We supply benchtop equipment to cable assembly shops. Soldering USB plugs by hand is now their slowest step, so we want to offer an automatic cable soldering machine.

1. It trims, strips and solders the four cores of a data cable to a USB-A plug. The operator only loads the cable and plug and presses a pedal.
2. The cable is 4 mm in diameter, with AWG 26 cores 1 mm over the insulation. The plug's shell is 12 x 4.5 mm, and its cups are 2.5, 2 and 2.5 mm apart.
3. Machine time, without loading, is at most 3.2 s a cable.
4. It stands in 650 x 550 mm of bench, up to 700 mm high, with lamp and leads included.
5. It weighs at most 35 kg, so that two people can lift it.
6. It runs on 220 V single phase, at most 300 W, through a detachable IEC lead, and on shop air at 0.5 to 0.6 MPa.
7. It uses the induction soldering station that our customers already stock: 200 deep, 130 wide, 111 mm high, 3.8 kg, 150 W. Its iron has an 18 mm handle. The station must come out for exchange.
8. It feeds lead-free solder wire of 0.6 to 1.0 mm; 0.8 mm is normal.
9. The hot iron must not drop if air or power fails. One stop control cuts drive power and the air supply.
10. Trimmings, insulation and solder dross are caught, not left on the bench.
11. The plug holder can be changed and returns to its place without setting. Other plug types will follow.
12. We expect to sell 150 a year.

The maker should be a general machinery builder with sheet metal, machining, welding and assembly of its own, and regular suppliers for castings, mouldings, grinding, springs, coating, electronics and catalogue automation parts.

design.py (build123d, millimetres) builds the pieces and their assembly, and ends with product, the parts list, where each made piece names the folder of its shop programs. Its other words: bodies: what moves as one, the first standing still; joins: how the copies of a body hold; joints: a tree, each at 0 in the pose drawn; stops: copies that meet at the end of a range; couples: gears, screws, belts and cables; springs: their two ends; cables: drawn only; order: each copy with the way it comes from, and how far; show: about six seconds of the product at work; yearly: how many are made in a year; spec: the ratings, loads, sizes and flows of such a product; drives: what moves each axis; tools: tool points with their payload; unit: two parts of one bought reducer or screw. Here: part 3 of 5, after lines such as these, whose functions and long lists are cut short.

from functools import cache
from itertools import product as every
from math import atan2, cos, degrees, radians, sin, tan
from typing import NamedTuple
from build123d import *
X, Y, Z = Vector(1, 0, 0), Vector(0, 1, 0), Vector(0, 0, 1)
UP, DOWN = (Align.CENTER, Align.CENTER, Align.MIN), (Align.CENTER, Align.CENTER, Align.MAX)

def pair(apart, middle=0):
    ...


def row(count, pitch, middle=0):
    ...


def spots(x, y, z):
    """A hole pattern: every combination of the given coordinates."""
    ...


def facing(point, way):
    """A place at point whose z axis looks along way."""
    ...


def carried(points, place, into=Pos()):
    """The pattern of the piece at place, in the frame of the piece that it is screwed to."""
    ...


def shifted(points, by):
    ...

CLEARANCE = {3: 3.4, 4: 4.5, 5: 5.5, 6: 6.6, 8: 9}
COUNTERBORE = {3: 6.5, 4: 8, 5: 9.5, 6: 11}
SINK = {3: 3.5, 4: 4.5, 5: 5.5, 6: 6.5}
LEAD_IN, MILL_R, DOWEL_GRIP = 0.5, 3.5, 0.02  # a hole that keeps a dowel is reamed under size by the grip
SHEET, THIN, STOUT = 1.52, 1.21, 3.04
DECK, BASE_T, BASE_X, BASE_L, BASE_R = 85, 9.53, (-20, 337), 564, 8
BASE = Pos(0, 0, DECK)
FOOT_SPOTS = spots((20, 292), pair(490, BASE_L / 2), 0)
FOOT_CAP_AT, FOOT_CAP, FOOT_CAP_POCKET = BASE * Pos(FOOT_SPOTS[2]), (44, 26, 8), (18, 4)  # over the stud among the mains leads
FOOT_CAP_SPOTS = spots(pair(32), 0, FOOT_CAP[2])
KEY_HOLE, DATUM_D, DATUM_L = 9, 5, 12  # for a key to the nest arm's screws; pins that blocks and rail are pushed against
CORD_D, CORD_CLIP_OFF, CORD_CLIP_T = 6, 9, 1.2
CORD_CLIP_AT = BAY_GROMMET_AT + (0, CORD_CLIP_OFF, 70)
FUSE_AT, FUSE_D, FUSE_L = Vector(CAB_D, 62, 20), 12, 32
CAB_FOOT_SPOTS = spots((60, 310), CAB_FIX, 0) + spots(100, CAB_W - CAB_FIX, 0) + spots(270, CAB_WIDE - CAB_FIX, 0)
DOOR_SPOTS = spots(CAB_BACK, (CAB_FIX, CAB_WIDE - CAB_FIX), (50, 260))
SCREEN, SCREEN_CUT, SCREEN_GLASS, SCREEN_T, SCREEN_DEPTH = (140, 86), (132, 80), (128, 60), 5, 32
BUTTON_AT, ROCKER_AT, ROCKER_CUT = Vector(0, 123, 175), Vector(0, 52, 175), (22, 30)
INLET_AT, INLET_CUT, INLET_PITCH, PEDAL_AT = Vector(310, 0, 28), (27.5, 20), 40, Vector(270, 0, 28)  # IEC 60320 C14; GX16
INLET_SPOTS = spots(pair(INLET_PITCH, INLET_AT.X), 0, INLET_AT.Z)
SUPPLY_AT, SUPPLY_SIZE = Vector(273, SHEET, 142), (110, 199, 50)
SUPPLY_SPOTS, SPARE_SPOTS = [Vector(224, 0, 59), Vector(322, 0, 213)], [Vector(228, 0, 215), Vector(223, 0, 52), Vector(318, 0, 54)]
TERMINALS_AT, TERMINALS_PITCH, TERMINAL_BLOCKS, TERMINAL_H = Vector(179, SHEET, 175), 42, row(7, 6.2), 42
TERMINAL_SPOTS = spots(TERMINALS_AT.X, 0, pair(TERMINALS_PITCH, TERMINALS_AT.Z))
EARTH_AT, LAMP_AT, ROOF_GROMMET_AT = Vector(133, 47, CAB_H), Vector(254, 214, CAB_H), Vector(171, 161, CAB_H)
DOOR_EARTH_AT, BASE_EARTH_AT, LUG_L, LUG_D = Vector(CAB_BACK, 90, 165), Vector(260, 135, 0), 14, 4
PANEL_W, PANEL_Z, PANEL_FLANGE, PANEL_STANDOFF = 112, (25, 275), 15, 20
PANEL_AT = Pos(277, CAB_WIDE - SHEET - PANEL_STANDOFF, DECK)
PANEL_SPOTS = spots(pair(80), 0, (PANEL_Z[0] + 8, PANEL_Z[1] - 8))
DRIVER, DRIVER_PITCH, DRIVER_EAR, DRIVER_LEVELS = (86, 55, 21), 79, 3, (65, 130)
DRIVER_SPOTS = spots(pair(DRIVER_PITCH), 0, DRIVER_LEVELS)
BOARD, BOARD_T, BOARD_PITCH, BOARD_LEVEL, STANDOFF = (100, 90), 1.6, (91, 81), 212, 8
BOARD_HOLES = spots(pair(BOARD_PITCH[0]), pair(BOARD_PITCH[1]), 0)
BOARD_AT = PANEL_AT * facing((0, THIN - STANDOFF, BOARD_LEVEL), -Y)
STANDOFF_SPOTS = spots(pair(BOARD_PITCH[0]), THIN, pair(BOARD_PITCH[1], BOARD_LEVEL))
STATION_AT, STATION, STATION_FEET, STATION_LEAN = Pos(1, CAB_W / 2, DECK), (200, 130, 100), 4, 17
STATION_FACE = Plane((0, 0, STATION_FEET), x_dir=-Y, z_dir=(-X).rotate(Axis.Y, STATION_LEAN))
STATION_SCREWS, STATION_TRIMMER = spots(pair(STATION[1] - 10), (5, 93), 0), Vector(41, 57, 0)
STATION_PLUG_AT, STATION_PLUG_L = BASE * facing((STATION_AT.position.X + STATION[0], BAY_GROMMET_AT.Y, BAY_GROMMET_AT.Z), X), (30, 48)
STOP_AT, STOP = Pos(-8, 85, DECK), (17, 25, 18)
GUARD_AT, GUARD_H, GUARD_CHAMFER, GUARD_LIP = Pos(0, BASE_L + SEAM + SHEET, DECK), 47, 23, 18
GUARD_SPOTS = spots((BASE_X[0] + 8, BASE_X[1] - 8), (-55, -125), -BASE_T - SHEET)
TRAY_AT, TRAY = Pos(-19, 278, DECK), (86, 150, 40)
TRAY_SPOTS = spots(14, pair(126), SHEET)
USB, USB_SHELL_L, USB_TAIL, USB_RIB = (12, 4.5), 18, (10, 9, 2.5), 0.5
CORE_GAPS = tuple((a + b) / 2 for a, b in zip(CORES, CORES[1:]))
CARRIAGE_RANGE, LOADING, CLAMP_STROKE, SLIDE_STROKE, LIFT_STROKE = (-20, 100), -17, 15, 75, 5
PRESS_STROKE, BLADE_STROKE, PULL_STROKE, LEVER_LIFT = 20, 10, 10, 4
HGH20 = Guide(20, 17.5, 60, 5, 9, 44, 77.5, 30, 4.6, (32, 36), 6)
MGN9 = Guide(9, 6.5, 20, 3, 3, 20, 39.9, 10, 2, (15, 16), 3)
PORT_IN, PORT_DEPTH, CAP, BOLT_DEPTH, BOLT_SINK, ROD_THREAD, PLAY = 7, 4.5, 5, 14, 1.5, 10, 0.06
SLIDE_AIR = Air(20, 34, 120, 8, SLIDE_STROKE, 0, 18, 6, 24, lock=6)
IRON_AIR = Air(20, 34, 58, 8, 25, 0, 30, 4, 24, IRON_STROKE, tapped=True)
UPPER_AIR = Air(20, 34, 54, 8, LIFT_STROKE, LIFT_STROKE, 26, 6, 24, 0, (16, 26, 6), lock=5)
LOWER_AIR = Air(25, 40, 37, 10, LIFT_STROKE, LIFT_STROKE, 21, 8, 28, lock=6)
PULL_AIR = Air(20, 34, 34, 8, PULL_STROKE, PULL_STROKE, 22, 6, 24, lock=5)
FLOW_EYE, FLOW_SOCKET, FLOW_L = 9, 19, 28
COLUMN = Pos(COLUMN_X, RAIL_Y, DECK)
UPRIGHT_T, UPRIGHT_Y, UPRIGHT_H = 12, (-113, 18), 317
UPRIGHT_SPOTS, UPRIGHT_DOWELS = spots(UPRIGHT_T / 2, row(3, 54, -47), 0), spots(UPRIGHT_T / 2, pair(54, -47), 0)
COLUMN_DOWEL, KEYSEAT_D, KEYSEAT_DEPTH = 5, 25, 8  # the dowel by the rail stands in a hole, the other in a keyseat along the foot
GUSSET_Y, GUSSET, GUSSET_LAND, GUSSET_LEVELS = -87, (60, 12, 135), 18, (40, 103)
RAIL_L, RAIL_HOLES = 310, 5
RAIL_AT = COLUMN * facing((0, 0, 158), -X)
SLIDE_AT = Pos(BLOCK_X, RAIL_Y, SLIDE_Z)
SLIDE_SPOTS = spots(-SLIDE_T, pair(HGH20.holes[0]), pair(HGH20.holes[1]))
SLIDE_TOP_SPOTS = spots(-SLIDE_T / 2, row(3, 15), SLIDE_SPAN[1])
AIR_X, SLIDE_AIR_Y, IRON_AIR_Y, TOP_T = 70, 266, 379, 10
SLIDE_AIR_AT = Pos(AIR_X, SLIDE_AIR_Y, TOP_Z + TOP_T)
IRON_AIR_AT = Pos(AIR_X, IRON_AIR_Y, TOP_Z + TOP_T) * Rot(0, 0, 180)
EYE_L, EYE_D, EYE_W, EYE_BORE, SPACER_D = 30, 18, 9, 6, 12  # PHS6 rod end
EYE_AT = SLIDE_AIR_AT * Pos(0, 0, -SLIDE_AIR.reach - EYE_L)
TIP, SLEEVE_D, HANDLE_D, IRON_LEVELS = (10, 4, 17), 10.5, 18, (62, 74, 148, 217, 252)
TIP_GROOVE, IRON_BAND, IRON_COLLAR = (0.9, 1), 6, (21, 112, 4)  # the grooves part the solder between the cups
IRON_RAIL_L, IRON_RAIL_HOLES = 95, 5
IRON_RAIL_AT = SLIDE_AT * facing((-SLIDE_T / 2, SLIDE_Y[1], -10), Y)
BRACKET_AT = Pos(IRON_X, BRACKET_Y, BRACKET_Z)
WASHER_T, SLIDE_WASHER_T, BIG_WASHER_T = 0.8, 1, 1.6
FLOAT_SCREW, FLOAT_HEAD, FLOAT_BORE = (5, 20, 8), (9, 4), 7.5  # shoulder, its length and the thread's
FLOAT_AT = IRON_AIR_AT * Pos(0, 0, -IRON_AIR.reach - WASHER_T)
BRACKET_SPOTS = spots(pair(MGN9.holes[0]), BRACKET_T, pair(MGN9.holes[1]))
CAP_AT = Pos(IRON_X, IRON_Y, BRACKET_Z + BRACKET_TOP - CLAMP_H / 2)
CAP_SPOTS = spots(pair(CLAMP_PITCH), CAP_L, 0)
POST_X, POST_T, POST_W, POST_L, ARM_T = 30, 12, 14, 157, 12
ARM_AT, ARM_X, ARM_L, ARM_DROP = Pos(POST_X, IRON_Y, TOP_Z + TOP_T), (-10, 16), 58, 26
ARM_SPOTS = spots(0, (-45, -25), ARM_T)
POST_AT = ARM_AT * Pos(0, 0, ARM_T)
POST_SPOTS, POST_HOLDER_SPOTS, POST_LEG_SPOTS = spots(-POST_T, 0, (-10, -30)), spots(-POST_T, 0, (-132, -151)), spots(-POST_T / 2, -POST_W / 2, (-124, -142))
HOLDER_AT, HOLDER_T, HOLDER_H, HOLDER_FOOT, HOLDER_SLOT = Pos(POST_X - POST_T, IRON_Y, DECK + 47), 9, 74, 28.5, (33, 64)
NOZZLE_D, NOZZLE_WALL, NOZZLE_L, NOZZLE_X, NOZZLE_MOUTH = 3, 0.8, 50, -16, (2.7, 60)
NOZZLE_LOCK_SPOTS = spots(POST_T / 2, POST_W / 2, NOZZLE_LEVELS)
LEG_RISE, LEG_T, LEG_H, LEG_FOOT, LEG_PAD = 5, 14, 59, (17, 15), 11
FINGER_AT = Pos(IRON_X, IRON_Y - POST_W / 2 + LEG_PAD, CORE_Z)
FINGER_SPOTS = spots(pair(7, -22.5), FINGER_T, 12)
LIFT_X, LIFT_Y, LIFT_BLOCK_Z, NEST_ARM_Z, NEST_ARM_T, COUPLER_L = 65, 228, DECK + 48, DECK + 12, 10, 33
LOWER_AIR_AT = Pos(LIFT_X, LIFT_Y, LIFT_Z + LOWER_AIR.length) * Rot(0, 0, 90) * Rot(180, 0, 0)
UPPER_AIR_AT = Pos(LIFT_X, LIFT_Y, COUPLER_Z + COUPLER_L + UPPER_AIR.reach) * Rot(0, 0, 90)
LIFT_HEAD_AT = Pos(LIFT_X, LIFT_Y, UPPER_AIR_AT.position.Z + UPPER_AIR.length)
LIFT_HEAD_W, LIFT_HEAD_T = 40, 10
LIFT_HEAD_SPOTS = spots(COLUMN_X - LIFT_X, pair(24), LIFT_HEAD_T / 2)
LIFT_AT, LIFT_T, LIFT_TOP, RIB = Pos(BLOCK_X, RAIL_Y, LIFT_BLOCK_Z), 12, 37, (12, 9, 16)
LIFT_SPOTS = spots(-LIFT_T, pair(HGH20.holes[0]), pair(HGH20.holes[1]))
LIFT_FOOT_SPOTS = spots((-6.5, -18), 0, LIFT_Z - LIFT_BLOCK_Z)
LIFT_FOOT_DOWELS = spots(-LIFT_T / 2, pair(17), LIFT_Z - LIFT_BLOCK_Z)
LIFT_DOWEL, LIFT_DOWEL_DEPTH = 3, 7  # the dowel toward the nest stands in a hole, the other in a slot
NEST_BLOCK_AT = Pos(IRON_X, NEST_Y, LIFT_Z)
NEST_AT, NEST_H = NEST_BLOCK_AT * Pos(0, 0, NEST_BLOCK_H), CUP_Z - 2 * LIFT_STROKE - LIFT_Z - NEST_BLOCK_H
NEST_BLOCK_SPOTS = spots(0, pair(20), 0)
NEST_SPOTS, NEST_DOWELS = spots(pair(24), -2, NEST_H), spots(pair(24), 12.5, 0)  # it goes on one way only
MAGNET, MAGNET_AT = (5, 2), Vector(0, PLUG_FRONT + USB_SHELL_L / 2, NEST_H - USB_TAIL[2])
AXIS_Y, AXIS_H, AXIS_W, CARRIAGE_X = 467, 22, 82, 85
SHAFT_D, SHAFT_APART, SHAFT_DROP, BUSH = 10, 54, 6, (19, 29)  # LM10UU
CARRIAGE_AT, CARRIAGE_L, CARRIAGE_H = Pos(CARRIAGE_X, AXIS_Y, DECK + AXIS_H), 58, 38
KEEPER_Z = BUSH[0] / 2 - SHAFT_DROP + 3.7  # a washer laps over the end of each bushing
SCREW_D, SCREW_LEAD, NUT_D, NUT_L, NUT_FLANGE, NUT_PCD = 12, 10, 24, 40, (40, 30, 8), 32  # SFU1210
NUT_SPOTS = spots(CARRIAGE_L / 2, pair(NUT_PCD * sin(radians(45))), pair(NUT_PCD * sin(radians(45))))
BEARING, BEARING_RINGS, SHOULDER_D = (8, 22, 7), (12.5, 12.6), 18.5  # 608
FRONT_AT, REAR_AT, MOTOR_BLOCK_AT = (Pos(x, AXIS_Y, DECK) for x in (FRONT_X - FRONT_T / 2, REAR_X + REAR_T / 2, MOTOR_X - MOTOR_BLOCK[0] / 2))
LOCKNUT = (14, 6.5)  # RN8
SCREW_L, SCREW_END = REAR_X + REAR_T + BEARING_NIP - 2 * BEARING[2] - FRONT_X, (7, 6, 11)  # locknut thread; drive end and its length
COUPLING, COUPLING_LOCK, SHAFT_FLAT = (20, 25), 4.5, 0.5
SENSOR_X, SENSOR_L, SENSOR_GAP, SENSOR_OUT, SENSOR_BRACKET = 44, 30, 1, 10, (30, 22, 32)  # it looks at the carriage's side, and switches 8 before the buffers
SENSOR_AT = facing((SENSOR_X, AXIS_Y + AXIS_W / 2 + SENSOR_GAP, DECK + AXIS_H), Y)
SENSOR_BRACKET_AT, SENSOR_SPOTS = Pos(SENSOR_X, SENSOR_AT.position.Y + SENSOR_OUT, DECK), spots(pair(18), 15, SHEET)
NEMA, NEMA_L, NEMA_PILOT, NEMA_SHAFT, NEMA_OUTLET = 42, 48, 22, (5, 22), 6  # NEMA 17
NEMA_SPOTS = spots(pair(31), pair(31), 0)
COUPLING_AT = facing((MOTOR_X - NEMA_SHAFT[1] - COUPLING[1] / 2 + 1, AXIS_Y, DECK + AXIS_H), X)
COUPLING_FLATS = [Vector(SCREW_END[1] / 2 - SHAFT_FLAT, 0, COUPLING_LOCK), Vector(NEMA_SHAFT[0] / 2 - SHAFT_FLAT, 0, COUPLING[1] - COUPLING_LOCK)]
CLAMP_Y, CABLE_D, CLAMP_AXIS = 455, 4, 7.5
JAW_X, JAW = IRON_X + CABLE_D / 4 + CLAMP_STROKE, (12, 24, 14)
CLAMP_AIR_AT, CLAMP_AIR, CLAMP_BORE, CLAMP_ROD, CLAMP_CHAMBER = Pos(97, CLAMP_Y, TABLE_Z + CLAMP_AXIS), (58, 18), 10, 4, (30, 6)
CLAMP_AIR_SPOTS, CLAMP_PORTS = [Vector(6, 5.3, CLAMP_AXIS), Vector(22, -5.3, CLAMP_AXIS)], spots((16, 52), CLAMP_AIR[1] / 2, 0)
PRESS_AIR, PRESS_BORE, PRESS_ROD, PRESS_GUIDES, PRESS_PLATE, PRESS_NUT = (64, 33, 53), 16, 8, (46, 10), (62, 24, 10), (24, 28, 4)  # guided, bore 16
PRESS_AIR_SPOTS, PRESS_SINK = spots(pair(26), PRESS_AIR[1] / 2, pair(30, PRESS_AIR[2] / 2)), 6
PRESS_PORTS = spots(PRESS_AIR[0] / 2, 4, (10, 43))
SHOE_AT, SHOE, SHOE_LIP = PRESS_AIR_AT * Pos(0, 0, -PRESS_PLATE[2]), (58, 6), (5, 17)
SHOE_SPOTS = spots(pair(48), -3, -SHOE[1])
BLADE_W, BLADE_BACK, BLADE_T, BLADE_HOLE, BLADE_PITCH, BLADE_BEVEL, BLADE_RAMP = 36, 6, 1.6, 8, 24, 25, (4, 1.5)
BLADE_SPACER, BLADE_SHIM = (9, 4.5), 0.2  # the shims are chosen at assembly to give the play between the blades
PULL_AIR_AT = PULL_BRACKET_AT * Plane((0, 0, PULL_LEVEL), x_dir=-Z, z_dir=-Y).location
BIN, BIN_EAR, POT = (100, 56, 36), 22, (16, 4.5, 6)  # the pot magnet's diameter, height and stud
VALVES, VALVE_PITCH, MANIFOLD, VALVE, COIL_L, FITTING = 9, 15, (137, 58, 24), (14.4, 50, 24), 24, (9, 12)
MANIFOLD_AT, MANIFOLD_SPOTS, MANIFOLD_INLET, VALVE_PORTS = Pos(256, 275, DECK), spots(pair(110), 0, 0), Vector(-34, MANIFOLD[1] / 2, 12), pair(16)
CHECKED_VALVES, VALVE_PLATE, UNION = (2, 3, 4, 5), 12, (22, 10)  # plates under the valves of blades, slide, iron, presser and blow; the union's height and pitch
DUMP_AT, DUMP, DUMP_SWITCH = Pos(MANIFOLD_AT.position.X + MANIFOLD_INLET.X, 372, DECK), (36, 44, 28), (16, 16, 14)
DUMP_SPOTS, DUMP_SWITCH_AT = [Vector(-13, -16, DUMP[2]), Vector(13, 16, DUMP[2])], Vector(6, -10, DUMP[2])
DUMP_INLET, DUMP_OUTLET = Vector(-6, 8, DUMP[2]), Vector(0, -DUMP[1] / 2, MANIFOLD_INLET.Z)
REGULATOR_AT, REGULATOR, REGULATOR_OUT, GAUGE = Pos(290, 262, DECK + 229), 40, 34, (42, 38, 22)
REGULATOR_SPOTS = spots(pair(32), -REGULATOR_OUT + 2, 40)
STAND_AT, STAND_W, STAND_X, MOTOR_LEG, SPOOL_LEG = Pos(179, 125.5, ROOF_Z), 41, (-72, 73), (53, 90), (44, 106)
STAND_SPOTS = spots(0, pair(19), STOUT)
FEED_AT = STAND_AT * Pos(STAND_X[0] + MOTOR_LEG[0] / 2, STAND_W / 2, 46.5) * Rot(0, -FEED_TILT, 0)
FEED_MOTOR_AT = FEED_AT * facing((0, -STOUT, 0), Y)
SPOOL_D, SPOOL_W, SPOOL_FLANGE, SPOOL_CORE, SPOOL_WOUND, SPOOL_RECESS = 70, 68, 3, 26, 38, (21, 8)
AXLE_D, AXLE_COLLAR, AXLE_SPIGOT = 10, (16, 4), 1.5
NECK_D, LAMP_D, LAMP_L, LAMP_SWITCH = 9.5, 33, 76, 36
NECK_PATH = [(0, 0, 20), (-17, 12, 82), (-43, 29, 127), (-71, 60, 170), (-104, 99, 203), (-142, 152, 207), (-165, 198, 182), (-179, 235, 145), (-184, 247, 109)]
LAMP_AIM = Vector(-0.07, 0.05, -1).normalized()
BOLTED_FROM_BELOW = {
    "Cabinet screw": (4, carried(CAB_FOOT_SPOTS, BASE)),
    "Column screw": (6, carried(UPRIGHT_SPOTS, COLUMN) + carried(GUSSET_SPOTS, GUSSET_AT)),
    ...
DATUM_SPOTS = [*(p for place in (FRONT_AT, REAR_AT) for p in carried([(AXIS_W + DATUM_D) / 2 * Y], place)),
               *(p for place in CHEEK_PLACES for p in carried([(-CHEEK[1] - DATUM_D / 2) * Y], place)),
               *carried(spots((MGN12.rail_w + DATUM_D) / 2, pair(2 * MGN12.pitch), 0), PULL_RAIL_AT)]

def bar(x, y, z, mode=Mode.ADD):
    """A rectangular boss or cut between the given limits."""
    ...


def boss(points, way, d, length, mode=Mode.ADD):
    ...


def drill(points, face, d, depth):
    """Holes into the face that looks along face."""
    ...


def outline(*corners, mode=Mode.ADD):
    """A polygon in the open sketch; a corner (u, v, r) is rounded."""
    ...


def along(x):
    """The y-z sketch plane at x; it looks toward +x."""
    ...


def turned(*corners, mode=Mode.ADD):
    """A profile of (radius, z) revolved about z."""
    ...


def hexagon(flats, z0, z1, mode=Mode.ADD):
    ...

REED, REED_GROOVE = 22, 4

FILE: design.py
@cache
def make_barrel(air):
    half = air.side / 2
    with BuildPart() as barrel:
        with BuildSketch():
            RectangleRounded(air.side, air.side, 3)
            with PolarLocations(half, 3, -90, 270):
                RectangleRounded(3, 0.36 * air.side, 1, mode=Mode.SUBTRACT)
                Rectangle(2 * REED_GROOVE, REED_GROOVE, mode=Mode.SUBTRACT)
        extrude(amount=air.length)
        boss([CAP * Z], Z, air.bore, air.length - 2 * CAP, Mode.SUBTRACT)
        drill([Vector()], -Z, air.rod, 2 * CAP if air.nut_gap is None else air.length)
        for z, face in ((0, -Z), (air.length, Z)):
            drill(air.bolt_spots(z), face, air.bolt, BOLT_DEPTH)
            drill(air.bolt_spots(z), face, air.bolt + 2, BOLT_SINK)
            with BuildSketch(Plane(z * Z, z_dir=-face)):  # the seam round the end cap
                Circle(air.bore / 2 + 1)
                Circle(air.bore / 2 - 1, mode=Mode.SUBTRACT)
            extrude(amount=1, mode=Mode.SUBTRACT)
        drill(air.ports(), -X, 5, PORT_DEPTH)
        drill(air.ports(), -X, 2, half - air.rod / 2 - 1)
    return barrel.part


def stroke_nut(z, d, length, tail, rod):
    """The knurled stop with its lock nut, on the rear rod."""
    turned((0, z), (d / 2 - LEAD_IN, z), (d / 2, z + LEAD_IN), (d / 2, z + 0.55 * length), (0, z + 0.55 * length))
    hexagon(0.85 * d, z + 0.55 * length, z + 0.8 * length)
    hexagon(0.7 * d, z + 0.8 * length, z + length)
    boss([z * Z], Z, rod - 2, length + tail)


@cache
def make_piston_rod(air):
    top, shoulder = air.length - CAP - air.out, air.reach - air.lock
    with BuildPart() as rod:
        boss([-shoulder * Z], Z, air.rod - PLAY, shoulder + (top if air.nut_gap is None else air.length + air.nut_gap))
        if air.tapped:
            drill([-shoulder * Z], -Z, air.thread, ROD_THREAD)
        else:
            boss([-shoulder * Z], -Z, air.thread, air.lock + ROD_THREAD)
        boss([top * Z], -Z, air.bore - PLAY, air.length - 2 * CAP - air.stroke)
        if air.nut_gap is not None:
            stroke_nut(air.length + air.nut_gap, *air.nut, air.rod)
    return rod.part


def make_reed_switch():
    with BuildPart() as switch:
        Box(REED_GROOVE, REED_GROOVE, REED)
    return switch.part


def make_press_barrel():
    w, t, high = PRESS_AIR
    with BuildPart() as barrel:
        with BuildSketch():
            RectangleRounded(w, t, 2)
            with Locations(*((x, t / 2) for x in (*pair(9), *pair(44)))):
                Rectangle(REED_GROOVE, 2 * REED_GROOVE, mode=Mode.SUBTRACT)
            with Locations(*((-w / 2, y) for y in row(3, 8))):
                Rectangle(3, 3, mode=Mode.SUBTRACT)
            with Locations(*((x, 0) for x in pair(PRESS_GUIDES[0]))):
                Circle(PRESS_GUIDES[1] / 2, mode=Mode.SUBTRACT)
            Circle(PRESS_ROD / 2, mode=Mode.SUBTRACT)
        extrude(amount=high)
        boss([CAP * Z], Z, PRESS_BORE, high - 2 * CAP, Mode.SUBTRACT)
        drill(PRESS_AIR_SPOTS, Y, CLEARANCE[4], t)
        drill(PRESS_AIR_SPOTS, Y, COUNTERBORE[4], PRESS_SINK)
        drill(PRESS_PORTS, X, 5, PORT_DEPTH)
    return barrel.part


def make_press_rod():
    high = PRESS_AIR[2]
    with BuildPart() as rod:
        Box(*PRESS_PLATE, align=DOWN)
        boss(spots(pair(PRESS_GUIDES[0]), 0, 0), Z, PRESS_GUIDES[1] - PLAY, high - 3)
        boss([Vector()], Z, PRESS_ROD - PLAY, high + PRESS_STROKE)
        boss([(high - CAP) * Z], -Z, PRESS_BORE - PLAY, high - 3 * CAP - PRESS_STROKE)
        stroke_nut(high + PRESS_STROKE, *PRESS_NUT, PRESS_ROD + 2)
        drill(PRESS_PLATE_TAPS, -Z, 4, PRESS_PLATE[2] - 2)
    return rod.part


PRESS_PLATE_TAPS = shifted(SHOE_SPOTS, (SHOE[1] - PRESS_PLATE[2]) * Z)


def make_clamp_barrel():
    with BuildPart() as barrel:
        with BuildSketch(Plane.YZ):
            RectangleRounded(CLAMP_AIR[1], 2 * CLAMP_AXIS, 1)
            with Locations((0, CLAMP_AXIS)):
                Rectangle(3, 3, mode=Mode.SUBTRACT)
        extrude(amount=CLAMP_AIR[0])
        boss([CLAMP_CHAMBER[0] * X], X, CLAMP_BORE, CLAMP_CHAMBER[1] + CLAMP_STROKE, Mode.SUBTRACT)
        drill([Vector()], -X, CLAMP_ROD + PLAY, CLAMP_CHAMBER[0])
        drill(CLAMP_AIR_SPOTS, Z, CLEARANCE[3], 2 * CLAMP_AXIS)
        drill(CLAMP_AIR_SPOTS, Z, 6, 4)
        drill(CLAMP_PORTS, Y, 5, PORT_DEPTH)
    return barrel.part


CLAMP_TIP = JAW_X + 2 - CLAMP_AIR_AT.position.X

def make_clamp_rod():
    piston = CLAMP_CHAMBER[0] + CLAMP_STROKE
    with BuildPart() as rod:
        boss([CLAMP_TIP * X], X, CLAMP_ROD, piston - CLAMP_TIP)
        boss([piston * X], X, CLAMP_BORE - PLAY, CLAMP_CHAMBER[1])
    return rod.part


def make_flow_needle():
    with BuildPart() as needle:
        Cylinder(2.5, PORT_DEPTH - 1, align=DOWN)
        hexagon(8, 0, FLOW_EYE - 5)
        Cylinder(2, FLOW_L, align=UP)
        hexagon(7, FLOW_EYE + 5, FLOW_EYE + 10)
        boss([FLOW_L * Z], -Z, 6, 5)
    return needle.part


def make_flow_elbow():
    with BuildPart() as elbow:
        boss([(FLOW_EYE - 5) * Z], Z, 10, 10)
        boss([FLOW_EYE * Z], X, 7, FLOW_SOCKET)
        boss([Vector(FLOW_SOCKET - 2.5, 0, FLOW_EYE)], -X, 9.5, 8.5)
        boss([Vector(FLOW_SOCKET, 0, FLOW_EYE)], -X, 9, 1.5)  # the release ring
        Hole(2)
        drill([Vector(FLOW_SOCKET, 0, FLOW_EYE)], X, 4, 10)
    return elbow.part


def make_rod_eye():
    with BuildPart() as eye:
        boss([-(EYE_W - 2) / 2 * X], X, EYE_D, EYE_W - 2)
        boss([-EYE_W / 2 * X], X, SPACER_D, EYE_W)
        boss([(EYE_D / 2 - 2) * Z], Z, 10, EYE_L - EYE_D / 2 + 2)
        hexagon(11, EYE_L - 5, EYE_L)
        drill([EYE_W / 2 * X], X, EYE_BORE, EYE_W)
        drill([EYE_L * Z], Z, SLIDE_AIR.thread, ROD_THREAD + 3)
    return eye.part


def make_float_screw():
    """The bracket slides on its shoulder and hangs on its head"""
    (d, length, thread_l), (head_d, head_h) = FLOAT_SCREW, FLOAT_HEAD
    with BuildPart() as screw:
        boss([-length * Z], -Z, head_d, head_h)
        Cylinder(d / 2, length, align=DOWN)
        Cylinder(IRON_AIR.thread / 2, thread_l, align=UP)
        hexagon(3, -length - head_h, -length - 1.5, Mode.SUBTRACT)
    return screw.part


def make_rod_coupler():
    with BuildPart() as coupler:
        hexagon(13, 0, 7)
        boss([7 * Z], Z, 17, COUPLER_L - 14)
        hexagon(14, COUPLER_L - 7, COUPLER_L)
        drill([Vector()], -Z, LOWER_AIR.thread, ROD_THREAD + 2)
        drill([COUPLER_L * Z], Z, UPPER_AIR.thread, ROD_THREAD + 2)
    return coupler.part


def make_iron_tip():
    with BuildPart() as tip:
        Box(*TIP, align=UP)
        chamfer(tip.edges().filter_by(Axis.Y).group_by(Axis.Z)[-1], 1)
        for x in CORE_GAPS:
            bar(pair(TIP_GROOVE[0], x), pair(TIP[1]), (0, TIP_GROOVE[1]), Mode.SUBTRACT)
    return tip.part


def make_iron_sleeve():
    with BuildPart() as sleeve:
        turned((0, TIP[2]), (SLEEVE_D / 2, TIP[2], 1), (SLEEVE_D / 2, IRON_LEVELS[0]), (0, IRON_LEVELS[0]))
        with PolarLocations(SLEEVE_D / 2, 2, 130):
            with Locations((0, 0, TIP[2] + 12), (0, 0, TIP[2] + 32)):
                Box(1.5, 1.5, 14, mode=Mode.SUBTRACT)  # vent slots
    return sleeve.part


def make_iron_handle():
    nut, neck, grip, _, _ = IRON_LEVELS
    band, (collar_d, collar_z, collar_l) = neck - IRON_BAND, IRON_COLLAR
    with BuildPart() as handle:
        turned((0, nut), (8.5, nut, 2), (8.5, band), (7, band), (7, neck), (HANDLE_D / 2, neck, 1), (HANDLE_D / 2, grip), (0, grip))
        boss([collar_z * Z], Z, collar_d, collar_l)
        with BuildSketch(Plane.XY.offset(nut)):
            with PolarLocations(8.7, 16):
                Circle(0.8)
        extrude(amount=band - nut, mode=Mode.SUBTRACT)
    return handle.part


def make_iron_band():
    """The vented steel ring between nut and handle."""
    with BuildPart() as band:
        Cylinder(8, IRON_BAND, align=UP)
        Hole(7)
        with PolarLocations(7.5, 8):
            with Locations((0, 0, IRON_BAND / 2)):
                Cylinder(1.25, 3, rotation=(0, 90, 0), mode=Mode.SUBTRACT)
    return band.part


def make_iron_grip():
    _, _, grip, boot, _ = IRON_LEVELS
    with BuildPart() as sleeve:
        turned((0, grip), (8.5, grip), (8.5, boot - 20), (7, boot), (0, boot))
    return sleeve.part


def make_iron_boot():
    *_, boot, top = IRON_LEVELS
    with BuildPart() as relief:
        turned((0, boot), (6, boot), (4.2, top, 1), (0, top))
        for z in row(6, 4, (boot + top) / 2 + 3):
            r = 5.3 - 1.8 * (z - boot) / (top - boot)
            turned((r, z), (6, z), (6, z + 1.2), (r, z + 1.2), mode=Mode.SUBTRACT)
    return relief.part


@cache
def make_stepper(*outlet):
    """Its lead leaves the rear cap on the side that outlet points to."""
    with BuildPart() as motor:
        Box(NEMA, NEMA, NEMA_L, align=DOWN)
        chamfer(motor.edges().filter_by(Axis.Z), 5)
        with BuildSketch(Plane.XY.offset(-9)):
            with PolarLocations(NEMA / 2 / cos(radians(45)), 4, 45):
                Rectangle(10.5, 18)
        extrude(amount=18 - NEMA_L, mode=Mode.SUBTRACT)
        Cylinder(NEMA_PILOT / 2, 2, align=UP)
        drill([2 * Z], Z, NEMA_SHAFT[0] + PLAY, NEMA_L - 2)
        boss([-8 * Z], -Z, 26, NEMA_L - 16, Mode.SUBTRACT)
        drill(NEMA_SPOTS, Z, 3, 5)
        drill(shifted(NEMA_SPOTS, -NEMA_L * Z), -Z, 6, 2)
        boss(shifted(NEMA_SPOTS, (2 - NEMA_L) * Z), -Z, 5, 1.8)  # heads of its through screws
        with Locations(Plane(Vector(outlet) * (NEMA / 2) + (6 - NEMA_L) * Z, x_dir=Z, z_dir=outlet)):
            Box(12, 14, NEMA_OUTLET, align=UP)
    return motor.part


@cache
def make_stepper_rotor():
    d, length = NEMA_SHAFT
    with BuildPart() as rotor:
        boss([length * Z], -Z, d, length + NEMA_L - 5)
        boss([-8.1 * Z], -Z, 25.7, NEMA_L - 16.2)
        bar((d / 2 - SHAFT_FLAT, d), pair(d), (length - 15, length), Mode.SUBTRACT)
    return rotor.part


def make_ball_screw():
    """Two starts; its track is drawn as rings"""
    journal, (thread_l, end_d, end_l) = BEARING[0] / 2, SCREW_END
    r, nut_at = SCREW_D / 2, SCREW_L + 2 * BEARING[2]
    track = [p for z in row(int(SCREW_L / (SCREW_LEAD / 2)) - 1, SCREW_LEAD / 2, SCREW_L / 2) for p in ((r, z - 1.3), (r - 1, z), (r, z + 1.3))]
    with BuildPart() as screw:
        turned((0, -BEARING[2] - 1), (journal, -BEARING[2] - 1), (journal, 0), (r, 0), *track, (r, SCREW_L), (journal, SCREW_L), (journal, nut_at + thread_l),
               (end_d / 2, nut_at + thread_l), (end_d / 2, nut_at + thread_l + end_l), (0, nut_at + thread_l + end_l))
        bar((end_d / 2 - SHAFT_FLAT, end_d), pair(end_d), (nut_at + thread_l + 1, nut_at + thread_l + end_l), Mode.SUBTRACT)
    return screw.part


def make_ball_nut():
    flange_d, flats, flange_t = NUT_FLANGE
    with BuildPart() as nut:
        with BuildSketch(along(CARRIAGE_L / 2)):
            Circle(flange_d / 2)
            Rectangle(flange_d, flats, mode=Mode.INTERSECT)
        extrude(amount=flange_t)
        boss([CARRIAGE_L / 2 * X], -X, NUT_D - PLAY, NUT_L - flange_t)
        drill([(CARRIAGE_L / 2 + flange_t) * X], X, SCREW_D + PLAY, NUT_L)
        drill(NUT_SPOTS, -X, CLEARANCE[4], flange_t)
    return nut.part


def make_screw_locknut():
    """Its collar bears on the inner ring; the set screw that locks it isn't drawn"""
    flats, high = LOCKNUT
    with BuildPart() as nut:
        Cylinder(SCREW_D / 2, high, align=UP)
        hexagon(flats, 2, high)
        Hole(BEARING[0] / 2)
    return nut.part


COUPLING_TAPS = spots(0, 0, (COUPLING_LOCK, COUPLING[1] - COUPLING_LOCK))


def make_coupling():
    d, length = COUPLING
    with BuildPart() as coupling:
        Cylinder(d / 2, length, align=UP)
        drill([Vector()], -Z, SCREW_END[1], length / 2)
        drill([length * Z], Z, NEMA_SHAFT[0], length / 2 + 1)
        boss(COUPLING_TAPS, X, 4, d / 2, Mode.SUBTRACT)
        for z in row(3, 2.5, length / 2):
            turned((d / 2 - 3, z - 0.3), (d, z - 0.3), (d, z + 0.3), (d / 2 - 3, z + 0.3), mode=Mode.SUBTRACT)
    return coupling.part


def supply_fitting(at, way):
    """A push-in fitting for 6 mm tube."""
    boss([at], way, 12, FITTING[1])
    drill([at + FITTING[1] * way], way, 6, 10)


def make_dump_valve():
    """Body, coil, silencer and pressure switch"""
    w, l, h = DUMP
    with BuildPart() as valve:
        Box(*DUMP, align=UP)
        bar((w / 2, w / 2 + COIL_L), pair(22), (3, h - 1))
        boss([Vector(0, l / 2, h / 2)], Y, 13, 14)
        with Locations(DUMP_SWITCH_AT):
            Box(*DUMP_SWITCH, align=UP)
        supply_fitting(DUMP_INLET, Z)
        supply_fitting(DUMP_OUTLET, -Y)
        drill(DUMP_SPOTS, Z, CLEARANCE[4], h)
    return valve.part


def make_manifold():
    with BuildPart() as manifold:
        Box(*MANIFOLD, align=UP)
        supply_fitting(MANIFOLD_INLET, Y)
        boss(spots(MANIFOLD[0] / 2, pair(36), MANIFOLD[2] / 2), X, 13, 8)  # exhaust silencers
        drill(MANIFOLD_SPOTS, -Z, 4, 9)
    return manifold.part


def make_valve():
    with BuildPart() as valve:
        Box(*VALVE, align=UP)
        boss(spots(0, VALVE_PORTS, VALVE[2]), Z, *FITTING)
        drill(spots(0, VALVE_PORTS, VALVE[2] + FITTING[1]), Z, 4, 10)
    return valve.part


@cache
def make_valve_plate(d, length):
    """A plate under a valve, with its release button or its setting knob"""
    with BuildPart() as plate:
        Box(*VALVE[:2], VALVE_PLATE, align=UP)
        boss([Vector(0, VALVE[1] / 2, VALVE_PLATE / 2)], Y, d, length)
    return plate.part


def make_blow_union():
    """A plug-in Y for two 4 mm tubes"""
    high, pitch = UNION
    with BuildPart() as union:
        Cylinder(2, 10, align=DOWN)
        Cylinder(FITTING[0] / 2, high / 2, align=UP)
        with BuildSketch(Plane.XY.offset(high / 2)):
            SlotCenterToCenter(pitch, FITTING[0], rotation=90)
        extrude(amount=high / 2)
        drill(spots(0, pair(pitch), high), Z, 4, 10)
    return union.part


def make_valve_plug():
    with BuildPart() as plug:
        Cylinder(2, 10, align=DOWN)
        Cylinder(3, 8, align=UP)
    return plug.part


def make_valve_coil():
    with BuildPart() as coil:
        bar(pair(VALVE[0]), (VALVE[1] / 2, VALVE[1] / 2 + COIL_L), (0, VALVE[2]))
        fillet(coil.edges().filter_by(Axis.Y), 1.5)
    return coil.part


def make_regulator():
    half = REGULATOR / 2
    with BuildPart() as body:
        Box(REGULATOR, REGULATOR, 36)
        chamfer(body.edges().filter_by(Axis.Z), 5)
        turned((0, -18), (17, -18), (17, -78, 9), (4, -78), (4, -90), (0, -90))
        for side in (-1, 1):
            boss([side * half * X], side * X, 14, 16)
            drill([side * (half + 16) * X], side * X, 6, 12)
        boss([half * Y], Y, 11, GAUGE[1] - half)
        bar(pair(REGULATOR), (-REGULATOR_OUT, half), (18, 20))
        bar(pair(REGULATOR), (-REGULATOR_OUT, 2 - REGULATOR_OUT), (18, 46))
        drill(REGULATOR_SPOTS, Y, CLEARANCE[4], 2)
    return body.part


def make_regulator_knob():
    with BuildPart() as knob:
        turned((0, 20), (18, 20), (18, 32, 3), (14, 35), (13, 66, 2), (0, 66))
        with BuildSketch(Plane.XY.offset(40)):
            with PolarLocations(14.5, 12):
                Circle(2)
        extrude(amount=26, mode=Mode.SUBTRACT)
    return knob.part


def make_gauge():
    with BuildPart() as gauge:
        Cylinder(GAUGE[0] / 2, GAUGE[2], align=UP)
        fillet(gauge.edges().filter_by(GeomType.CIRCLE), 2)
        drill([GAUGE[2] * Z], Z, GAUGE[0] - 6, 1.5)
        r, bezel = GAUGE[0] / 2, GAUGE[2] - 8
        turned((r - 1, 0), (r + 1, 0), (r + 1, bezel), (r - 1, bezel), mode=Mode.SUBTRACT)
    return gauge.part


def make_screen():
    with BuildPart() as screen:
        with BuildSketch():
            RectangleRounded(*SCREEN, 4)
        extrude(amount=SCREEN_T)
        chamfer(screen.edges().group_by(Axis.Z)[-1], 1.5)
        with BuildSketch():
            RectangleRounded(SCREEN_CUT[0] - 0.4, SCREEN_CUT[1] - 0.4, 1)
        extrude(amount=-SCREEN_DEPTH)
        bar(pair(SCREEN_GLASS[0]), pair(SCREEN_GLASS[1]), (SCREEN_T - 1, SCREEN_T), Mode.SUBTRACT)
    return screen.part


def make_screen_glass():
    with BuildPart() as glass:
        Box(*SCREEN_GLASS, 1, align=DOWN)
        bar(pair(95, -3), pair(54), (-0.2, 0), Mode.SUBTRACT)
        drill(spots(55, row(3, 13, -8), 0), Z, 4, 0.3)  # status lamps
    return glass.part


def make_screen_clip():
    """A screw clamp behind the panel, drawn as a block"""
    with BuildPart() as clip:
        bar(pair(10), (0, 6), (-12, 0))
    return clip.part


def make_stop_button():
    with BuildPart() as button:
        Cylinder(11, 4, align=UP)
        Cylinder(8, 34, align=DOWN)
    return button.part


def make_stop_cap():
    with BuildPart() as cap:
        turned((0, 4), (10, 4), (9.5, 13, 2), (0, 13))
        with PolarLocations(4.5, 3, 90):
            with Locations((0, 0, 13)):
                Cylinder(2.5, 1, mode=Mode.SUBTRACT)
    return cap.part


def make_mains_switch():
    w, h = ROCKER_CUT
    with BuildPart() as switch:
        Box(w + 4, h + 3, 2, align=UP)
        Box(w - 0.1, h - 0.1, 24, align=DOWN)
        with BuildSketch(Plane.YZ):
            outline((-h / 2 - 0.5, -SHEET), (h / 2 + 0.5, -SHEET), (h / 2 - 0.5, -9), (0.5 - h / 2, -9))
        extrude(amount=4, both=True)
    return switch.part


def make_mains_rocker():
    with BuildPart() as rocker:
        with BuildSketch(Plane.YZ):
            outline((-12, 2), (12, 2), (10, 10, 1), (0, 5, 8), (-12, 4))
        extrude(amount=9, both=True)
    return rocker.part


def make_mains_inlet():
    w, h = INLET_CUT
    with BuildPart() as inlet:
        with BuildSketch():
            outline((-28, 0, 4), (-15, -11.5, 2), (15, -11.5, 2), (28, 0, 4), (15, 11.5, 2), (-15, 11.5, 2))
        extrude(amount=3)
        Box(w - 0.4, h - 0.4, 18, align=DOWN)
        with BuildSketch(Plane.XY.offset(3)):
            outline((-12.2, -8.2, 2), (12.2, -8.2, 2), (12.2, 3), (7, 8.2), (-7, 8.2), (-12.2, 3))
            with Locations((-7, -2), (7, -2), (0, 2)):
                Rectangle(2, 4, mode=Mode.SUBTRACT)
        extrude(amount=-17, mode=Mode.SUBTRACT)
        drill(spots(pair(INLET_PITCH), 0, 3), Z, CLEARANCE[3], 3)
    return inlet.part


def make_pedal_socket():
    with BuildPart() as socket:
        Cylinder(9.5, 2, align=UP)
        boss([8 * Z], -Z, 16, 18)
        with BuildSketch(Plane.XY.offset(8)):
            Circle(6.5)
            with PolarLocations(3, 2):
                Circle(1, mode=Mode.SUBTRACT)
        extrude(amount=-9, mode=Mode.SUBTRACT)
    return socket.part


def make_power_supply():
    with BuildPart() as supply:
        Box(*SUPPLY_SIZE, align=DOWN)
        bar(pair(SUPPLY_SIZE[0] - 20), (-SUPPLY_SIZE[1] / 2, 16 - SUPPLY_SIZE[1] / 2), (-SUPPLY_SIZE[2], -18), Mode.SUBTRACT)  # terminals
        drill(SUPPLY_TAPS, Z, 3, 6)
    return supply.part


SUPPLY_PLACE, TERMINALS_PLACE = BASE * facing(SUPPLY_AT, -Y), BASE * facing(TERMINALS_AT, -Y)
SUPPLY_TAPS = carried(shifted(SUPPLY_SPOTS, SHEET * Y), BASE, SUPPLY_PLACE)
TERMINAL_TAPS = spots(0, pair(TERMINALS_PITCH), 0)


def make_mains_terminals():
    with BuildPart() as terminals:
        Box(35, TERMINALS_PITCH + 14, 8, align=DOWN)
        for y in TERMINAL_BLOCKS:
            bar(pair(44), pair(6, y), (-TERMINAL_H, -8))
        drill(TERMINAL_TAPS, Z, 4, 8)
    return terminals.part


def make_fuse_holder():
    """For a 5 x 20 fuse; its cap unscrews from outside"""
    with BuildPart() as holder:
        turned((0, -FUSE_L), (4.5, -FUSE_L), (4.5, -12), (FUSE_D / 2, -12), (FUSE_D / 2, 0), (7.5, 0), (7.5, 2), (6, 2), (6, 9, 1), (0, 9))
    return holder.part


def make_cord_clip():
    """Its screw draws the two ends together, and the loop grips the cord"""
    r = CORD_D / 2 + CORD_CLIP_T
    with BuildPart() as clip:
        bar((-CORD_CLIP_OFF, 5), pair(10), (0, 2 * CORD_CLIP_T))
        boss([Vector(-CORD_CLIP_OFF, -5, r)], Y, 2 * r, 10)
        drill([Vector(-CORD_CLIP_OFF, -5, r)], -Y, CORD_D, 10)
        Hole(CLEARANCE[4] / 2)
    return clip.part


def make_pot_magnet():
    """Its face is z = 0, and its stud screws into the base"""
    d, high, stud = POT
    with BuildPart() as pot:
        Cylinder(d / 2, high, align=UP)
        Cylinder(2, high + stud, align=UP)
    return pot.part


@cache
def make_earth_lug():
    with BuildPart() as lug:
        Cylinder(4, WASHER_T, align=UP)
        bar((0, LUG_L), pair(LUG_D - 1), (0, WASHER_T))
        boss([Vector(LUG_L, 0, LUG_D / 2 + 0.2)], -X, LUG_D, 8)
        Hole(2.15)
    return lug.part


def make_stepper_driver():
    w, h, t = DRIVER
    with BuildPart() as driver:
        Box(w, h, DRIVER_EAR, align=UP)
        Box(w - 16, h, t, align=UP)
        bar(pair(w - 24), (h / 2 - 12, h / 2), (t - 8, t), Mode.SUBTRACT)  # plugs
        drill(spots(pair(DRIVER_PITCH), 0, 0), -Z, CLEARANCE[3], DRIVER_EAR)
    return driver.part


@cache
def make_grommet(d):
    r = d / 2
    with BuildPart() as grommet:
        turned((r - 2, 2), (r + 2.5, 2, 1), (r + 2.5, 0), (r, 0), (r, -SHEET), (r + 0.7, -SHEET), (r - 0.5, -SHEET - 3), (r - 2, -SHEET - 3))
    return grommet.part


def station_front(inset):
    half, high = STATION[1] / 2 - inset, STATION[2] - inset
    with BuildSketch() as front:
        with BuildLine():
            Polyline((half, high - 3), (half, inset), (-half, inset), (-half, high - 3))
            ThreePointArc((-half, high - 3), (0, high + 7), (half, high - 3))
        make_face()
        fillet(front.vertices(), 5)
    return front.sketch


def make_station():
    with BuildPart() as case:
        extrude(Plane((0, 0, STATION_FEET), x_dir=Y, z_dir=X) * station_front(0), STATION[0], dir=X)
        split(bisect_by=STATION_FACE, keep=Keep.BOTTOM)
        boss(spots((45, STATION[0] - 20), pair(STATION[1] - 30), 0), Z, 14, STATION_FEET)
        extrude(STATION_FACE * station_front(7), 1, dir=-STATION_FACE.z_dir, mode=Mode.SUBTRACT)
        wells = carried(STATION_SCREWS, STATION_FACE.location)
        drill(wells, STATION_FACE.z_dir, 6, 3)
        boss(shifted(wells, -3 * STATION_FACE.z_dir), STATION_FACE.z_dir, 4.5, 1.8)  # heads of the bezel's screws
    return case.part


def make_station_plug():
    """The moulded IEC 60320 C13 plug in the station's back"""
    with BuildPart() as plug:
        with BuildSketch():
            RectangleRounded(30, 21, 6)
        extrude(amount=STATION_PLUG_L[0])
        turned((0, STATION_PLUG_L[0]), (7, STATION_PLUG_L[0]), (4.5, STATION_PLUG_L[1]), (0, STATION_PLUG_L[1]))
    return plug.part


def make_station_panel():
    with BuildPart() as panel:
        extrude(station_front(7), 1, dir=-Z)
        drill([STATION_TRIMMER], Z, 3, 1)
    return panel.part


@cache
def make_station_fitting(w, h, t, r):
    with BuildPart() as fitting:
        with BuildSketch():
            RectangleRounded(w, h, r)
        extrude(amount=t)
    return fitting.part


def make_station_switch():
    with BuildPart() as switch:
        Box(21, 15, 2, align=UP)
        bar(pair(17), pair(11), (1, 2), Mode.SUBTRACT)
        with BuildSketch(Plane.XZ):
            outline((-8, 1), (8, 1), (8, 2), (0, 2.5), (-7.5, 5))
        extrude(amount=5, both=True)
    return switch.part


IRON_PLUG_L = (32, 52)


def make_iron_plug():
    with BuildPart() as plug:
        turned((0, 0), (10, 0), (10, 4), (8, 4), (8, 7), (9, 7), (9, 14), (7, 14), (7, 24), (8, 24), (8, 30), (5, IRON_PLUG_L[0]), (0, IRON_PLUG_L[0]))
        with BuildSketch(Plane.XY.offset(8)):
            with PolarLocations(9.1, 24):
                Circle(0.5)
        extrude(amount=5, mode=Mode.SUBTRACT)
    return plug.part


def make_plug_boot():
    with BuildPart() as boot:
        turned((0, IRON_PLUG_L[0]), (4.7, IRON_PLUG_L[0]), (4, IRON_PLUG_L[1]), (0, IRON_PLUG_L[1]))
    return boot.part


def make_spool():
    with BuildPart() as spool:
        Cylinder(SPOOL_CORE / 2, SPOOL_W, align=UP)
        boss(spots(0, 0, (0, SPOOL_W - SPOOL_FLANGE)), Z, SPOOL_D, SPOOL_FLANGE)
        Hole(AXLE_D / 2 + 0.2)
        drill([SPOOL_W * Z], Z, *SPOOL_RECESS)
        for z in (0, SPOOL_W - 0.6):  # a rim and a hub stand on each flange
            turned((SPOOL_CORE / 2 + 1, z), (SPOOL_D / 2 - 3, z), (SPOOL_D / 2 - 3, z + 0.6), (SPOOL_CORE / 2 + 1, z + 0.6), mode=Mode.SUBTRACT)
    return spool.part


def make_lamp_neck():
    """A gooseneck, bent aside by hand to change the spool; its fine spiral isn't drawn"""
    with BuildPart() as neck:
        with BuildLine():
            path = Spline(*NECK_PATH, tangents=(Z, LAMP_AIM), tangent_scalars=(1, 1))
        with BuildSketch(Plane(path @ 0, z_dir=Z)):
            Circle(NECK_D / 2)
        sweep(path=path)
        Cylinder(7, NECK_PATH[0][2], align=UP)
        Cylinder(5, 10, align=DOWN)
    return neck.part


def make_lamp_head():
    r = LAMP_D / 2
    with BuildPart() as head:
        turned((0, 0), (6, 0), (6, -15), (r - 4, -24, 20), (r, -40, 25), (r, -48), (r - 0.7, -48.5), (r, -49), (r, 7 - LAMP_L), (r - 0.7, 6.5 - LAMP_L), (r, 6 - LAMP_L),
               (r, -LAMP_L), (r - 3, -LAMP_L), (r - 3, 2 - LAMP_L), (0, 2 - LAMP_L))
        drill([Vector(-r, 0, -LAMP_SWITCH)], -X, 14, 6)
    return head.part


def make_lamp_switch():
    with BuildPart() as switch:
        turned((0, 0), (5, 0), (5, 7.5, 1), (0, 7.5))
    return switch.part


def make_usb_plug():
    """The shell runs from y = 0, the tail behind it; ribs part its four cups, which are drawn flat"""
    with BuildPart() as plug:
        bar(pair(USB[0]), (0, USB_SHELL_L), (0, USB[1]))
        bar(pair(USB_TAIL[0]), (USB_SHELL_L, USB_SHELL_L + USB_TAIL[1]), (0, USB_TAIL[2]))
        for x in CORE_GAPS:
            bar(pair(USB_RIB, x), (USB_SHELL_L, USB_SHELL_L + USB_TAIL[1]), (0, USB_TAIL[2] + USB_RIB))
        bar(pair(USB[0] - 0.8), (0, 9), (USB[1] / 2, USB[1] - 0.4), Mode.SUBTRACT)
        for x in pair(6):
            bar(pair(2.5, x), (5, 7), (USB[1] / 2, USB[1]), Mode.SUBTRACT)
    return plug.part


# ======== Places


def seats(place, points, face, lift=0):
    """Places on a piece's face for what bears on it, lift above the face."""
    return [place * facing(p + face * lift, face) for p in points]


def from_below(name, length):
    m, points = BOLTED_FROM_BELOW[name]
    return f"ISO4762 M{m}x{length}", seats(Pos(), points, -Z, BASE_T)


def keepers(lift):
    return [place for side in (-1, 1) for place in seats(CARRIAGE_AT, spots(side * CARRIAGE_L / 2, pair(SHAFT_APART), KEEPER_Z), side * X, lift)]


def flow_places(place, ports, face, *toward):
    """Flow controls on a cylinder's ports, their tube sockets turned toward the given ways."""
    way = (place * facing((0, 0, 0), face)).z_axis.direction
    return [Plane(p, x_dir=Vector(t).normalized(), z_dir=way).location for p, t in zip(carried(ports, place), toward)]


FEED_BOLTS = carried(shifted(NEMA_SPOTS, STOUT * Z), FEED_MOTOR_AT, FEED_AT)
PACK_T = 2 * BLADE_T + BLADE_SPACER[1]
EARTH_POINTS = [BASE * facing(EARTH_AT - SHEET * Z, -Z), BASE * facing(DOOR_EARTH_AT, -X), BASE * facing(BASE_EARTH_AT, Z)]  # roof, door, base
EARTH_LUGS = [place * Pos(0, 0, WASHER_T) for place in EARTH_POINTS]
# Set screws, piston rods and the screws of all that moves go in with medium threadlocker
# The rods of slide, lifts and pull are screwed in or out by up to 2 to set comb arm, nest and blades, and then locked by their nuts
FASTENERS = {
    "Foot nut": ("ISO4035 M16", seats(BASE, FOOT_SPOTS, -Z, BASE_T)),
    "Cabinet screw": from_below("Cabinet screw", 14),
    "Column screw": from_below("Column screw", 20),
    "End block screw": from_below("End block screw", 16),
    "Motor block screw": from_below("Motor block screw", 16),
    "Cheek screw": from_below("Cheek screw", 20),
    "Pull bracket screw": from_below("Pull bracket screw", 16),
    "Manifold screw": from_below("Manifold screw", 16),
    "Guard screw": ("ISO7380 M4x10", seats(GUARD_AT, GUARD_SPOTS, -Z)),
    "Tray screw": ("ISO7380 M4x8", seats(TRAY_AT, TRAY_SPOTS, Z)),
    "Station stop screw": ("ISO4762 M4x20", seats(STOP_AT, [STOP[2] * Z], Z, -SINK[4])),
    "Foot cap screw": ("ISO4762 M4x16", seats(FOOT_CAP_AT, FOOT_CAP_SPOTS, Z)),
    "Dump valve screw": ("ISO4762 M4x35", seats(DUMP_AT, DUMP_SPOTS, Z)),
    "Datum pin": (f"ISO2338 {DATUM_D}x{DATUM_L}", seats(Pos(), DATUM_SPOTS, Z, -BASE_T)),
    "Bay clinch nut": ("CLINCH M4", seats(BASE, [CORD_CLIP_AT], -X, SHEET)),
    "Cord clip screw": ("ISO7045 M4x8", seats(BASE, [CORD_CLIP_AT], X, 2 * CORD_CLIP_T)),
    "Floor clinch nut": ("CLINCH M4", seats(BASE, CAB_FOOT_SPOTS, Z, SHEET)),
    "Door clinch nut": ("CLINCH M4", seats(BASE, DOOR_SPOTS, -X, SHEET)),
    "Wall clinch nut": ("CLINCH M4", seats(REGULATOR_AT, REGULATOR_SPOTS, -Y, 2 + SHEET)),
    "Roof clinch nut": ("CLINCH M5", seats(STAND_AT, STAND_SPOTS, -Z, STOUT + SHEET)),
    "Door screw": ("ISO7045 M4x6", seats(BASE, DOOR_SPOTS, X, SHEET)),
    "Regulator screw": ("ISO4762 M4x8", seats(REGULATOR_AT, REGULATOR_SPOTS, Y)),
    "Stand screw": ("ISO4762 M5x8", seats(STAND_AT, STAND_SPOTS, Z)),
    "Earth screw": ("ISO7045 M4x8", seats(BASE, [EARTH_AT], Z) + seats(BASE, [DOOR_EARTH_AT], X, SHEET)),
    "Base earth screw": from_below("Base earth screw", 16),
    "Earth nut": ("ISO4032 M4", [place * Pos(0, 0, WASHER_T) for place in EARTH_LUGS]),
    "Supply screw": ("ISO7045 M3x6", seats(BASE, SUPPLY_SPOTS, -Y)),
    "Terminal washer": ("ISO7089 M4", seats(BASE, TERMINAL_SPOTS, -Y)),
    "Terminal screw": ("ISO7045 M4x8", seats(BASE, TERMINAL_SPOTS, -Y, WASHER_T)),
    "Inlet screw": ("ISO7380 M3x8", seats(BASE, INLET_SPOTS, -Y, 3)),
    "Inlet nut": ("ISO4032 M3", seats(BASE, INLET_SPOTS, Y, SHEET)),
    "Plate standoff": (f"STANDOFF M4x{PANEL_STANDOFF}", seats(PANEL_AT, PANEL_SPOTS, Y)),
    "Component plate screw": ("ISO7045 M4x8", seats(PANEL_AT, PANEL_SPOTS, Y, PANEL_STANDOFF + SHEET)),
    "Driver clinch nut": ("CLINCH M3", seats(PANEL_AT, DRIVER_SPOTS, Y, THIN)),
    "Driver screw": ("ISO7045 M3x8", seats(PANEL_AT, DRIVER_SPOTS, -Y, DRIVER_EAR)),
    "Board standoff": (f"STANDOFF M3x{STANDOFF}", seats(PANEL_AT, STANDOFF_SPOTS, -Y)),
    "Board screw": ("ISO7045 M3x6", seats(BOARD_AT, BOARD_HOLES, Z, BOARD_T)),
    "Column dowel": (f"ISO2338 {COLUMN_DOWEL}x16", seats(COLUMN, UPRIGHT_DOWELS, Z, -9)),
    "Gusset screw": ("ISO4762 M5x16", seats(COLUMN, spots(0, GUSSET_Y, GUSSET_LEVELS), -X, -SINK[5])),
    "Rail screw": ("ISO4762 M5x20", seats(RAIL_AT, HGH20.rail_spots(RAIL_HOLES), Z, HGH20.seat)),
    "Lift head screw": ("ISO4762 M5x20", seats(LIFT_HEAD_AT, LIFT_HEAD_SPOTS, X, UPRIGHT_T)),
    "Upper lift screw": ("ISO4762 M5x16", seats(LIFT_HEAD_AT, UPPER_AIR.bolt_spots(), Z, LIFT_HEAD_T - SINK[5])),
    "Upper lift nut": ("ISO4035 M6", seats(UPPER_AIR_AT, [-UPPER_AIR.reach * Z], Z)),
    "Lower lift nut": ("ISO4035 M8", seats(LOWER_AIR_AT, [-LOWER_AIR.reach * Z], Z)),
    "Slide rod nut": ("ISO4035 M6", seats(SLIDE_AIR_AT, [-SLIDE_AIR.reach * Z], Z)),
    "Pull rod nut": ("ISO4035 M6", seats(PULL_AIR_AT, [-PULL_AIR.reach * Z], Z)),
    "Lower lift screw": ("ISO4762 M6x16", seats(LOWER_AIR_AT, LOWER_AIR.bolt_spots(LOWER_AIR.length), Z, NEST_ARM_T - SINK[6])),
    "Lift bracket screw": ("ISO4762 M5x12", seats(LIFT_AT, LIFT_SPOTS, -X, -SINK[5])),
    "Nest arm screw": ("ISO4762 M5x12", seats(LIFT_AT, LIFT_FOOT_SPOTS, -Z, NEST_ARM_T - SINK[5])),

    "Nest arm dowel": (f"ISO2338 {LIFT_DOWEL}x12", seats(LIFT_AT, LIFT_FOOT_DOWELS, Z, -6)),
    "Nest block screw": ("ISO4762 M4x12", seats(NEST_BLOCK_AT, NEST_BLOCK_SPOTS, -Z, NEST_ARM_T - SINK[4])),
    "Nest dowel": ("ISO2338 3x12", seats(NEST_AT, NEST_DOWELS, Z, -7)),
    "Nest screw": ("ISO4762 M3x10", seats(NEST_AT, NEST_SPOTS, Z, -SINK[3])),
    "Nest magnet": (f"MAGNET {MAGNET[0]}x{MAGNET[1]}", seats(NEST_AT, [MAGNET_AT], Z, -MAGNET[1])),
    "Eye screw": ("ISO4762 M6x40", seats(EYE_AT, [Vector()], -X, EYE_W / 2)),
    "Slide washer": ("ISO7089 M5", seats(SLIDE_AT, SLIDE_SPOTS, -X)),
    "Slide screw": ("ISO4762 M5x14", seats(SLIDE_AT, SLIDE_SPOTS, -X, SLIDE_WASHER_T)),
    "Top plate screw": ("ISO4762 M4x12", seats(SLIDE_AT, SLIDE_TOP_SPOTS, Z, TOP_T - SINK[4])),
    "Slide cylinder screw": ("ISO4762 M5x20", seats(SLIDE_AIR_AT, SLIDE_AIR.bolt_spots(), -Z, TOP_T)),
    "Iron cylinder screw": ("ISO4762 M5x20", seats(IRON_AIR_AT, IRON_AIR.bolt_spots(), -Z, TOP_T)),
    "Float washer": ("ISO7089 M4", [FLOAT_AT]),
    "Iron rail screw": ("ISO4762 M3x8", seats(IRON_RAIL_AT, MGN9.rail_spots(IRON_RAIL_HOLES), Z, MGN9.seat)),
    "Iron bracket screw": ("ISO4762 M3x12", seats(BRACKET_AT, BRACKET_SPOTS, Y)),
    "Iron cap screw": ("ISO4762 M3x16", seats(CAP_AT, CAP_SPOTS, Y, -SINK[3])),
    "Nozzle arm screw": ("ISO4762 M4x20", seats(ARM_AT, ARM_SPOTS, Z)),
    "Post screw": ("ISO4762 M4x20", seats(POST_AT, POST_SPOTS, -X)),
    "Holder washer": ("ISO7089 M4", seats(POST_AT, POST_HOLDER_SPOTS, -X, HOLDER_T)),
    "Holder screw": ("ISO4762 M4x20", seats(POST_AT, POST_HOLDER_SPOTS, -X, HOLDER_T + WASHER_T)),
    "Nozzle set screw": ("ISO4026 M3x5", seats(HOLDER_AT, NOZZLE_LOCK_SPOTS, Y, NOZZLE_D / 2 + 5 - POST_W / 2)),
    "Comb leg screw": ("ISO4762 M4x20", seats(POST_AT, POST_LEG_SPOTS, -Y, LEG_T - SINK[4])),
    "Comb arm screw": ("ISO7380 M3x6", seats(FINGER_AT, FINGER_SPOTS, Y)),
    "Shaft set screw": ("ISO4026 M4x8", [p for place in (FRONT_AT, REAR_AT) for side in (-1, 1)
                                         for p in seats(place, [Vector(0, side * SHAFT_APART / 2, AXIS_H - SHAFT_DROP)], side * Y, SHAFT_D / 2 + 8)]),
    "Sensor nut": ("ISO4035 M8x1", seats(SENSOR_AT, [SENSOR_OUT * Z], -Z) + seats(SENSOR_AT, [SENSOR_OUT * Z], Z, SHEET)),
    "Sensor bracket screw": ("ISO4762 M4x8", seats(SENSOR_BRACKET_AT, SENSOR_SPOTS, Z)),
    "Coupling set screw": ("ISO4026 M4x6", seats(COUPLING_AT, COUPLING_FLATS, X, 6)),
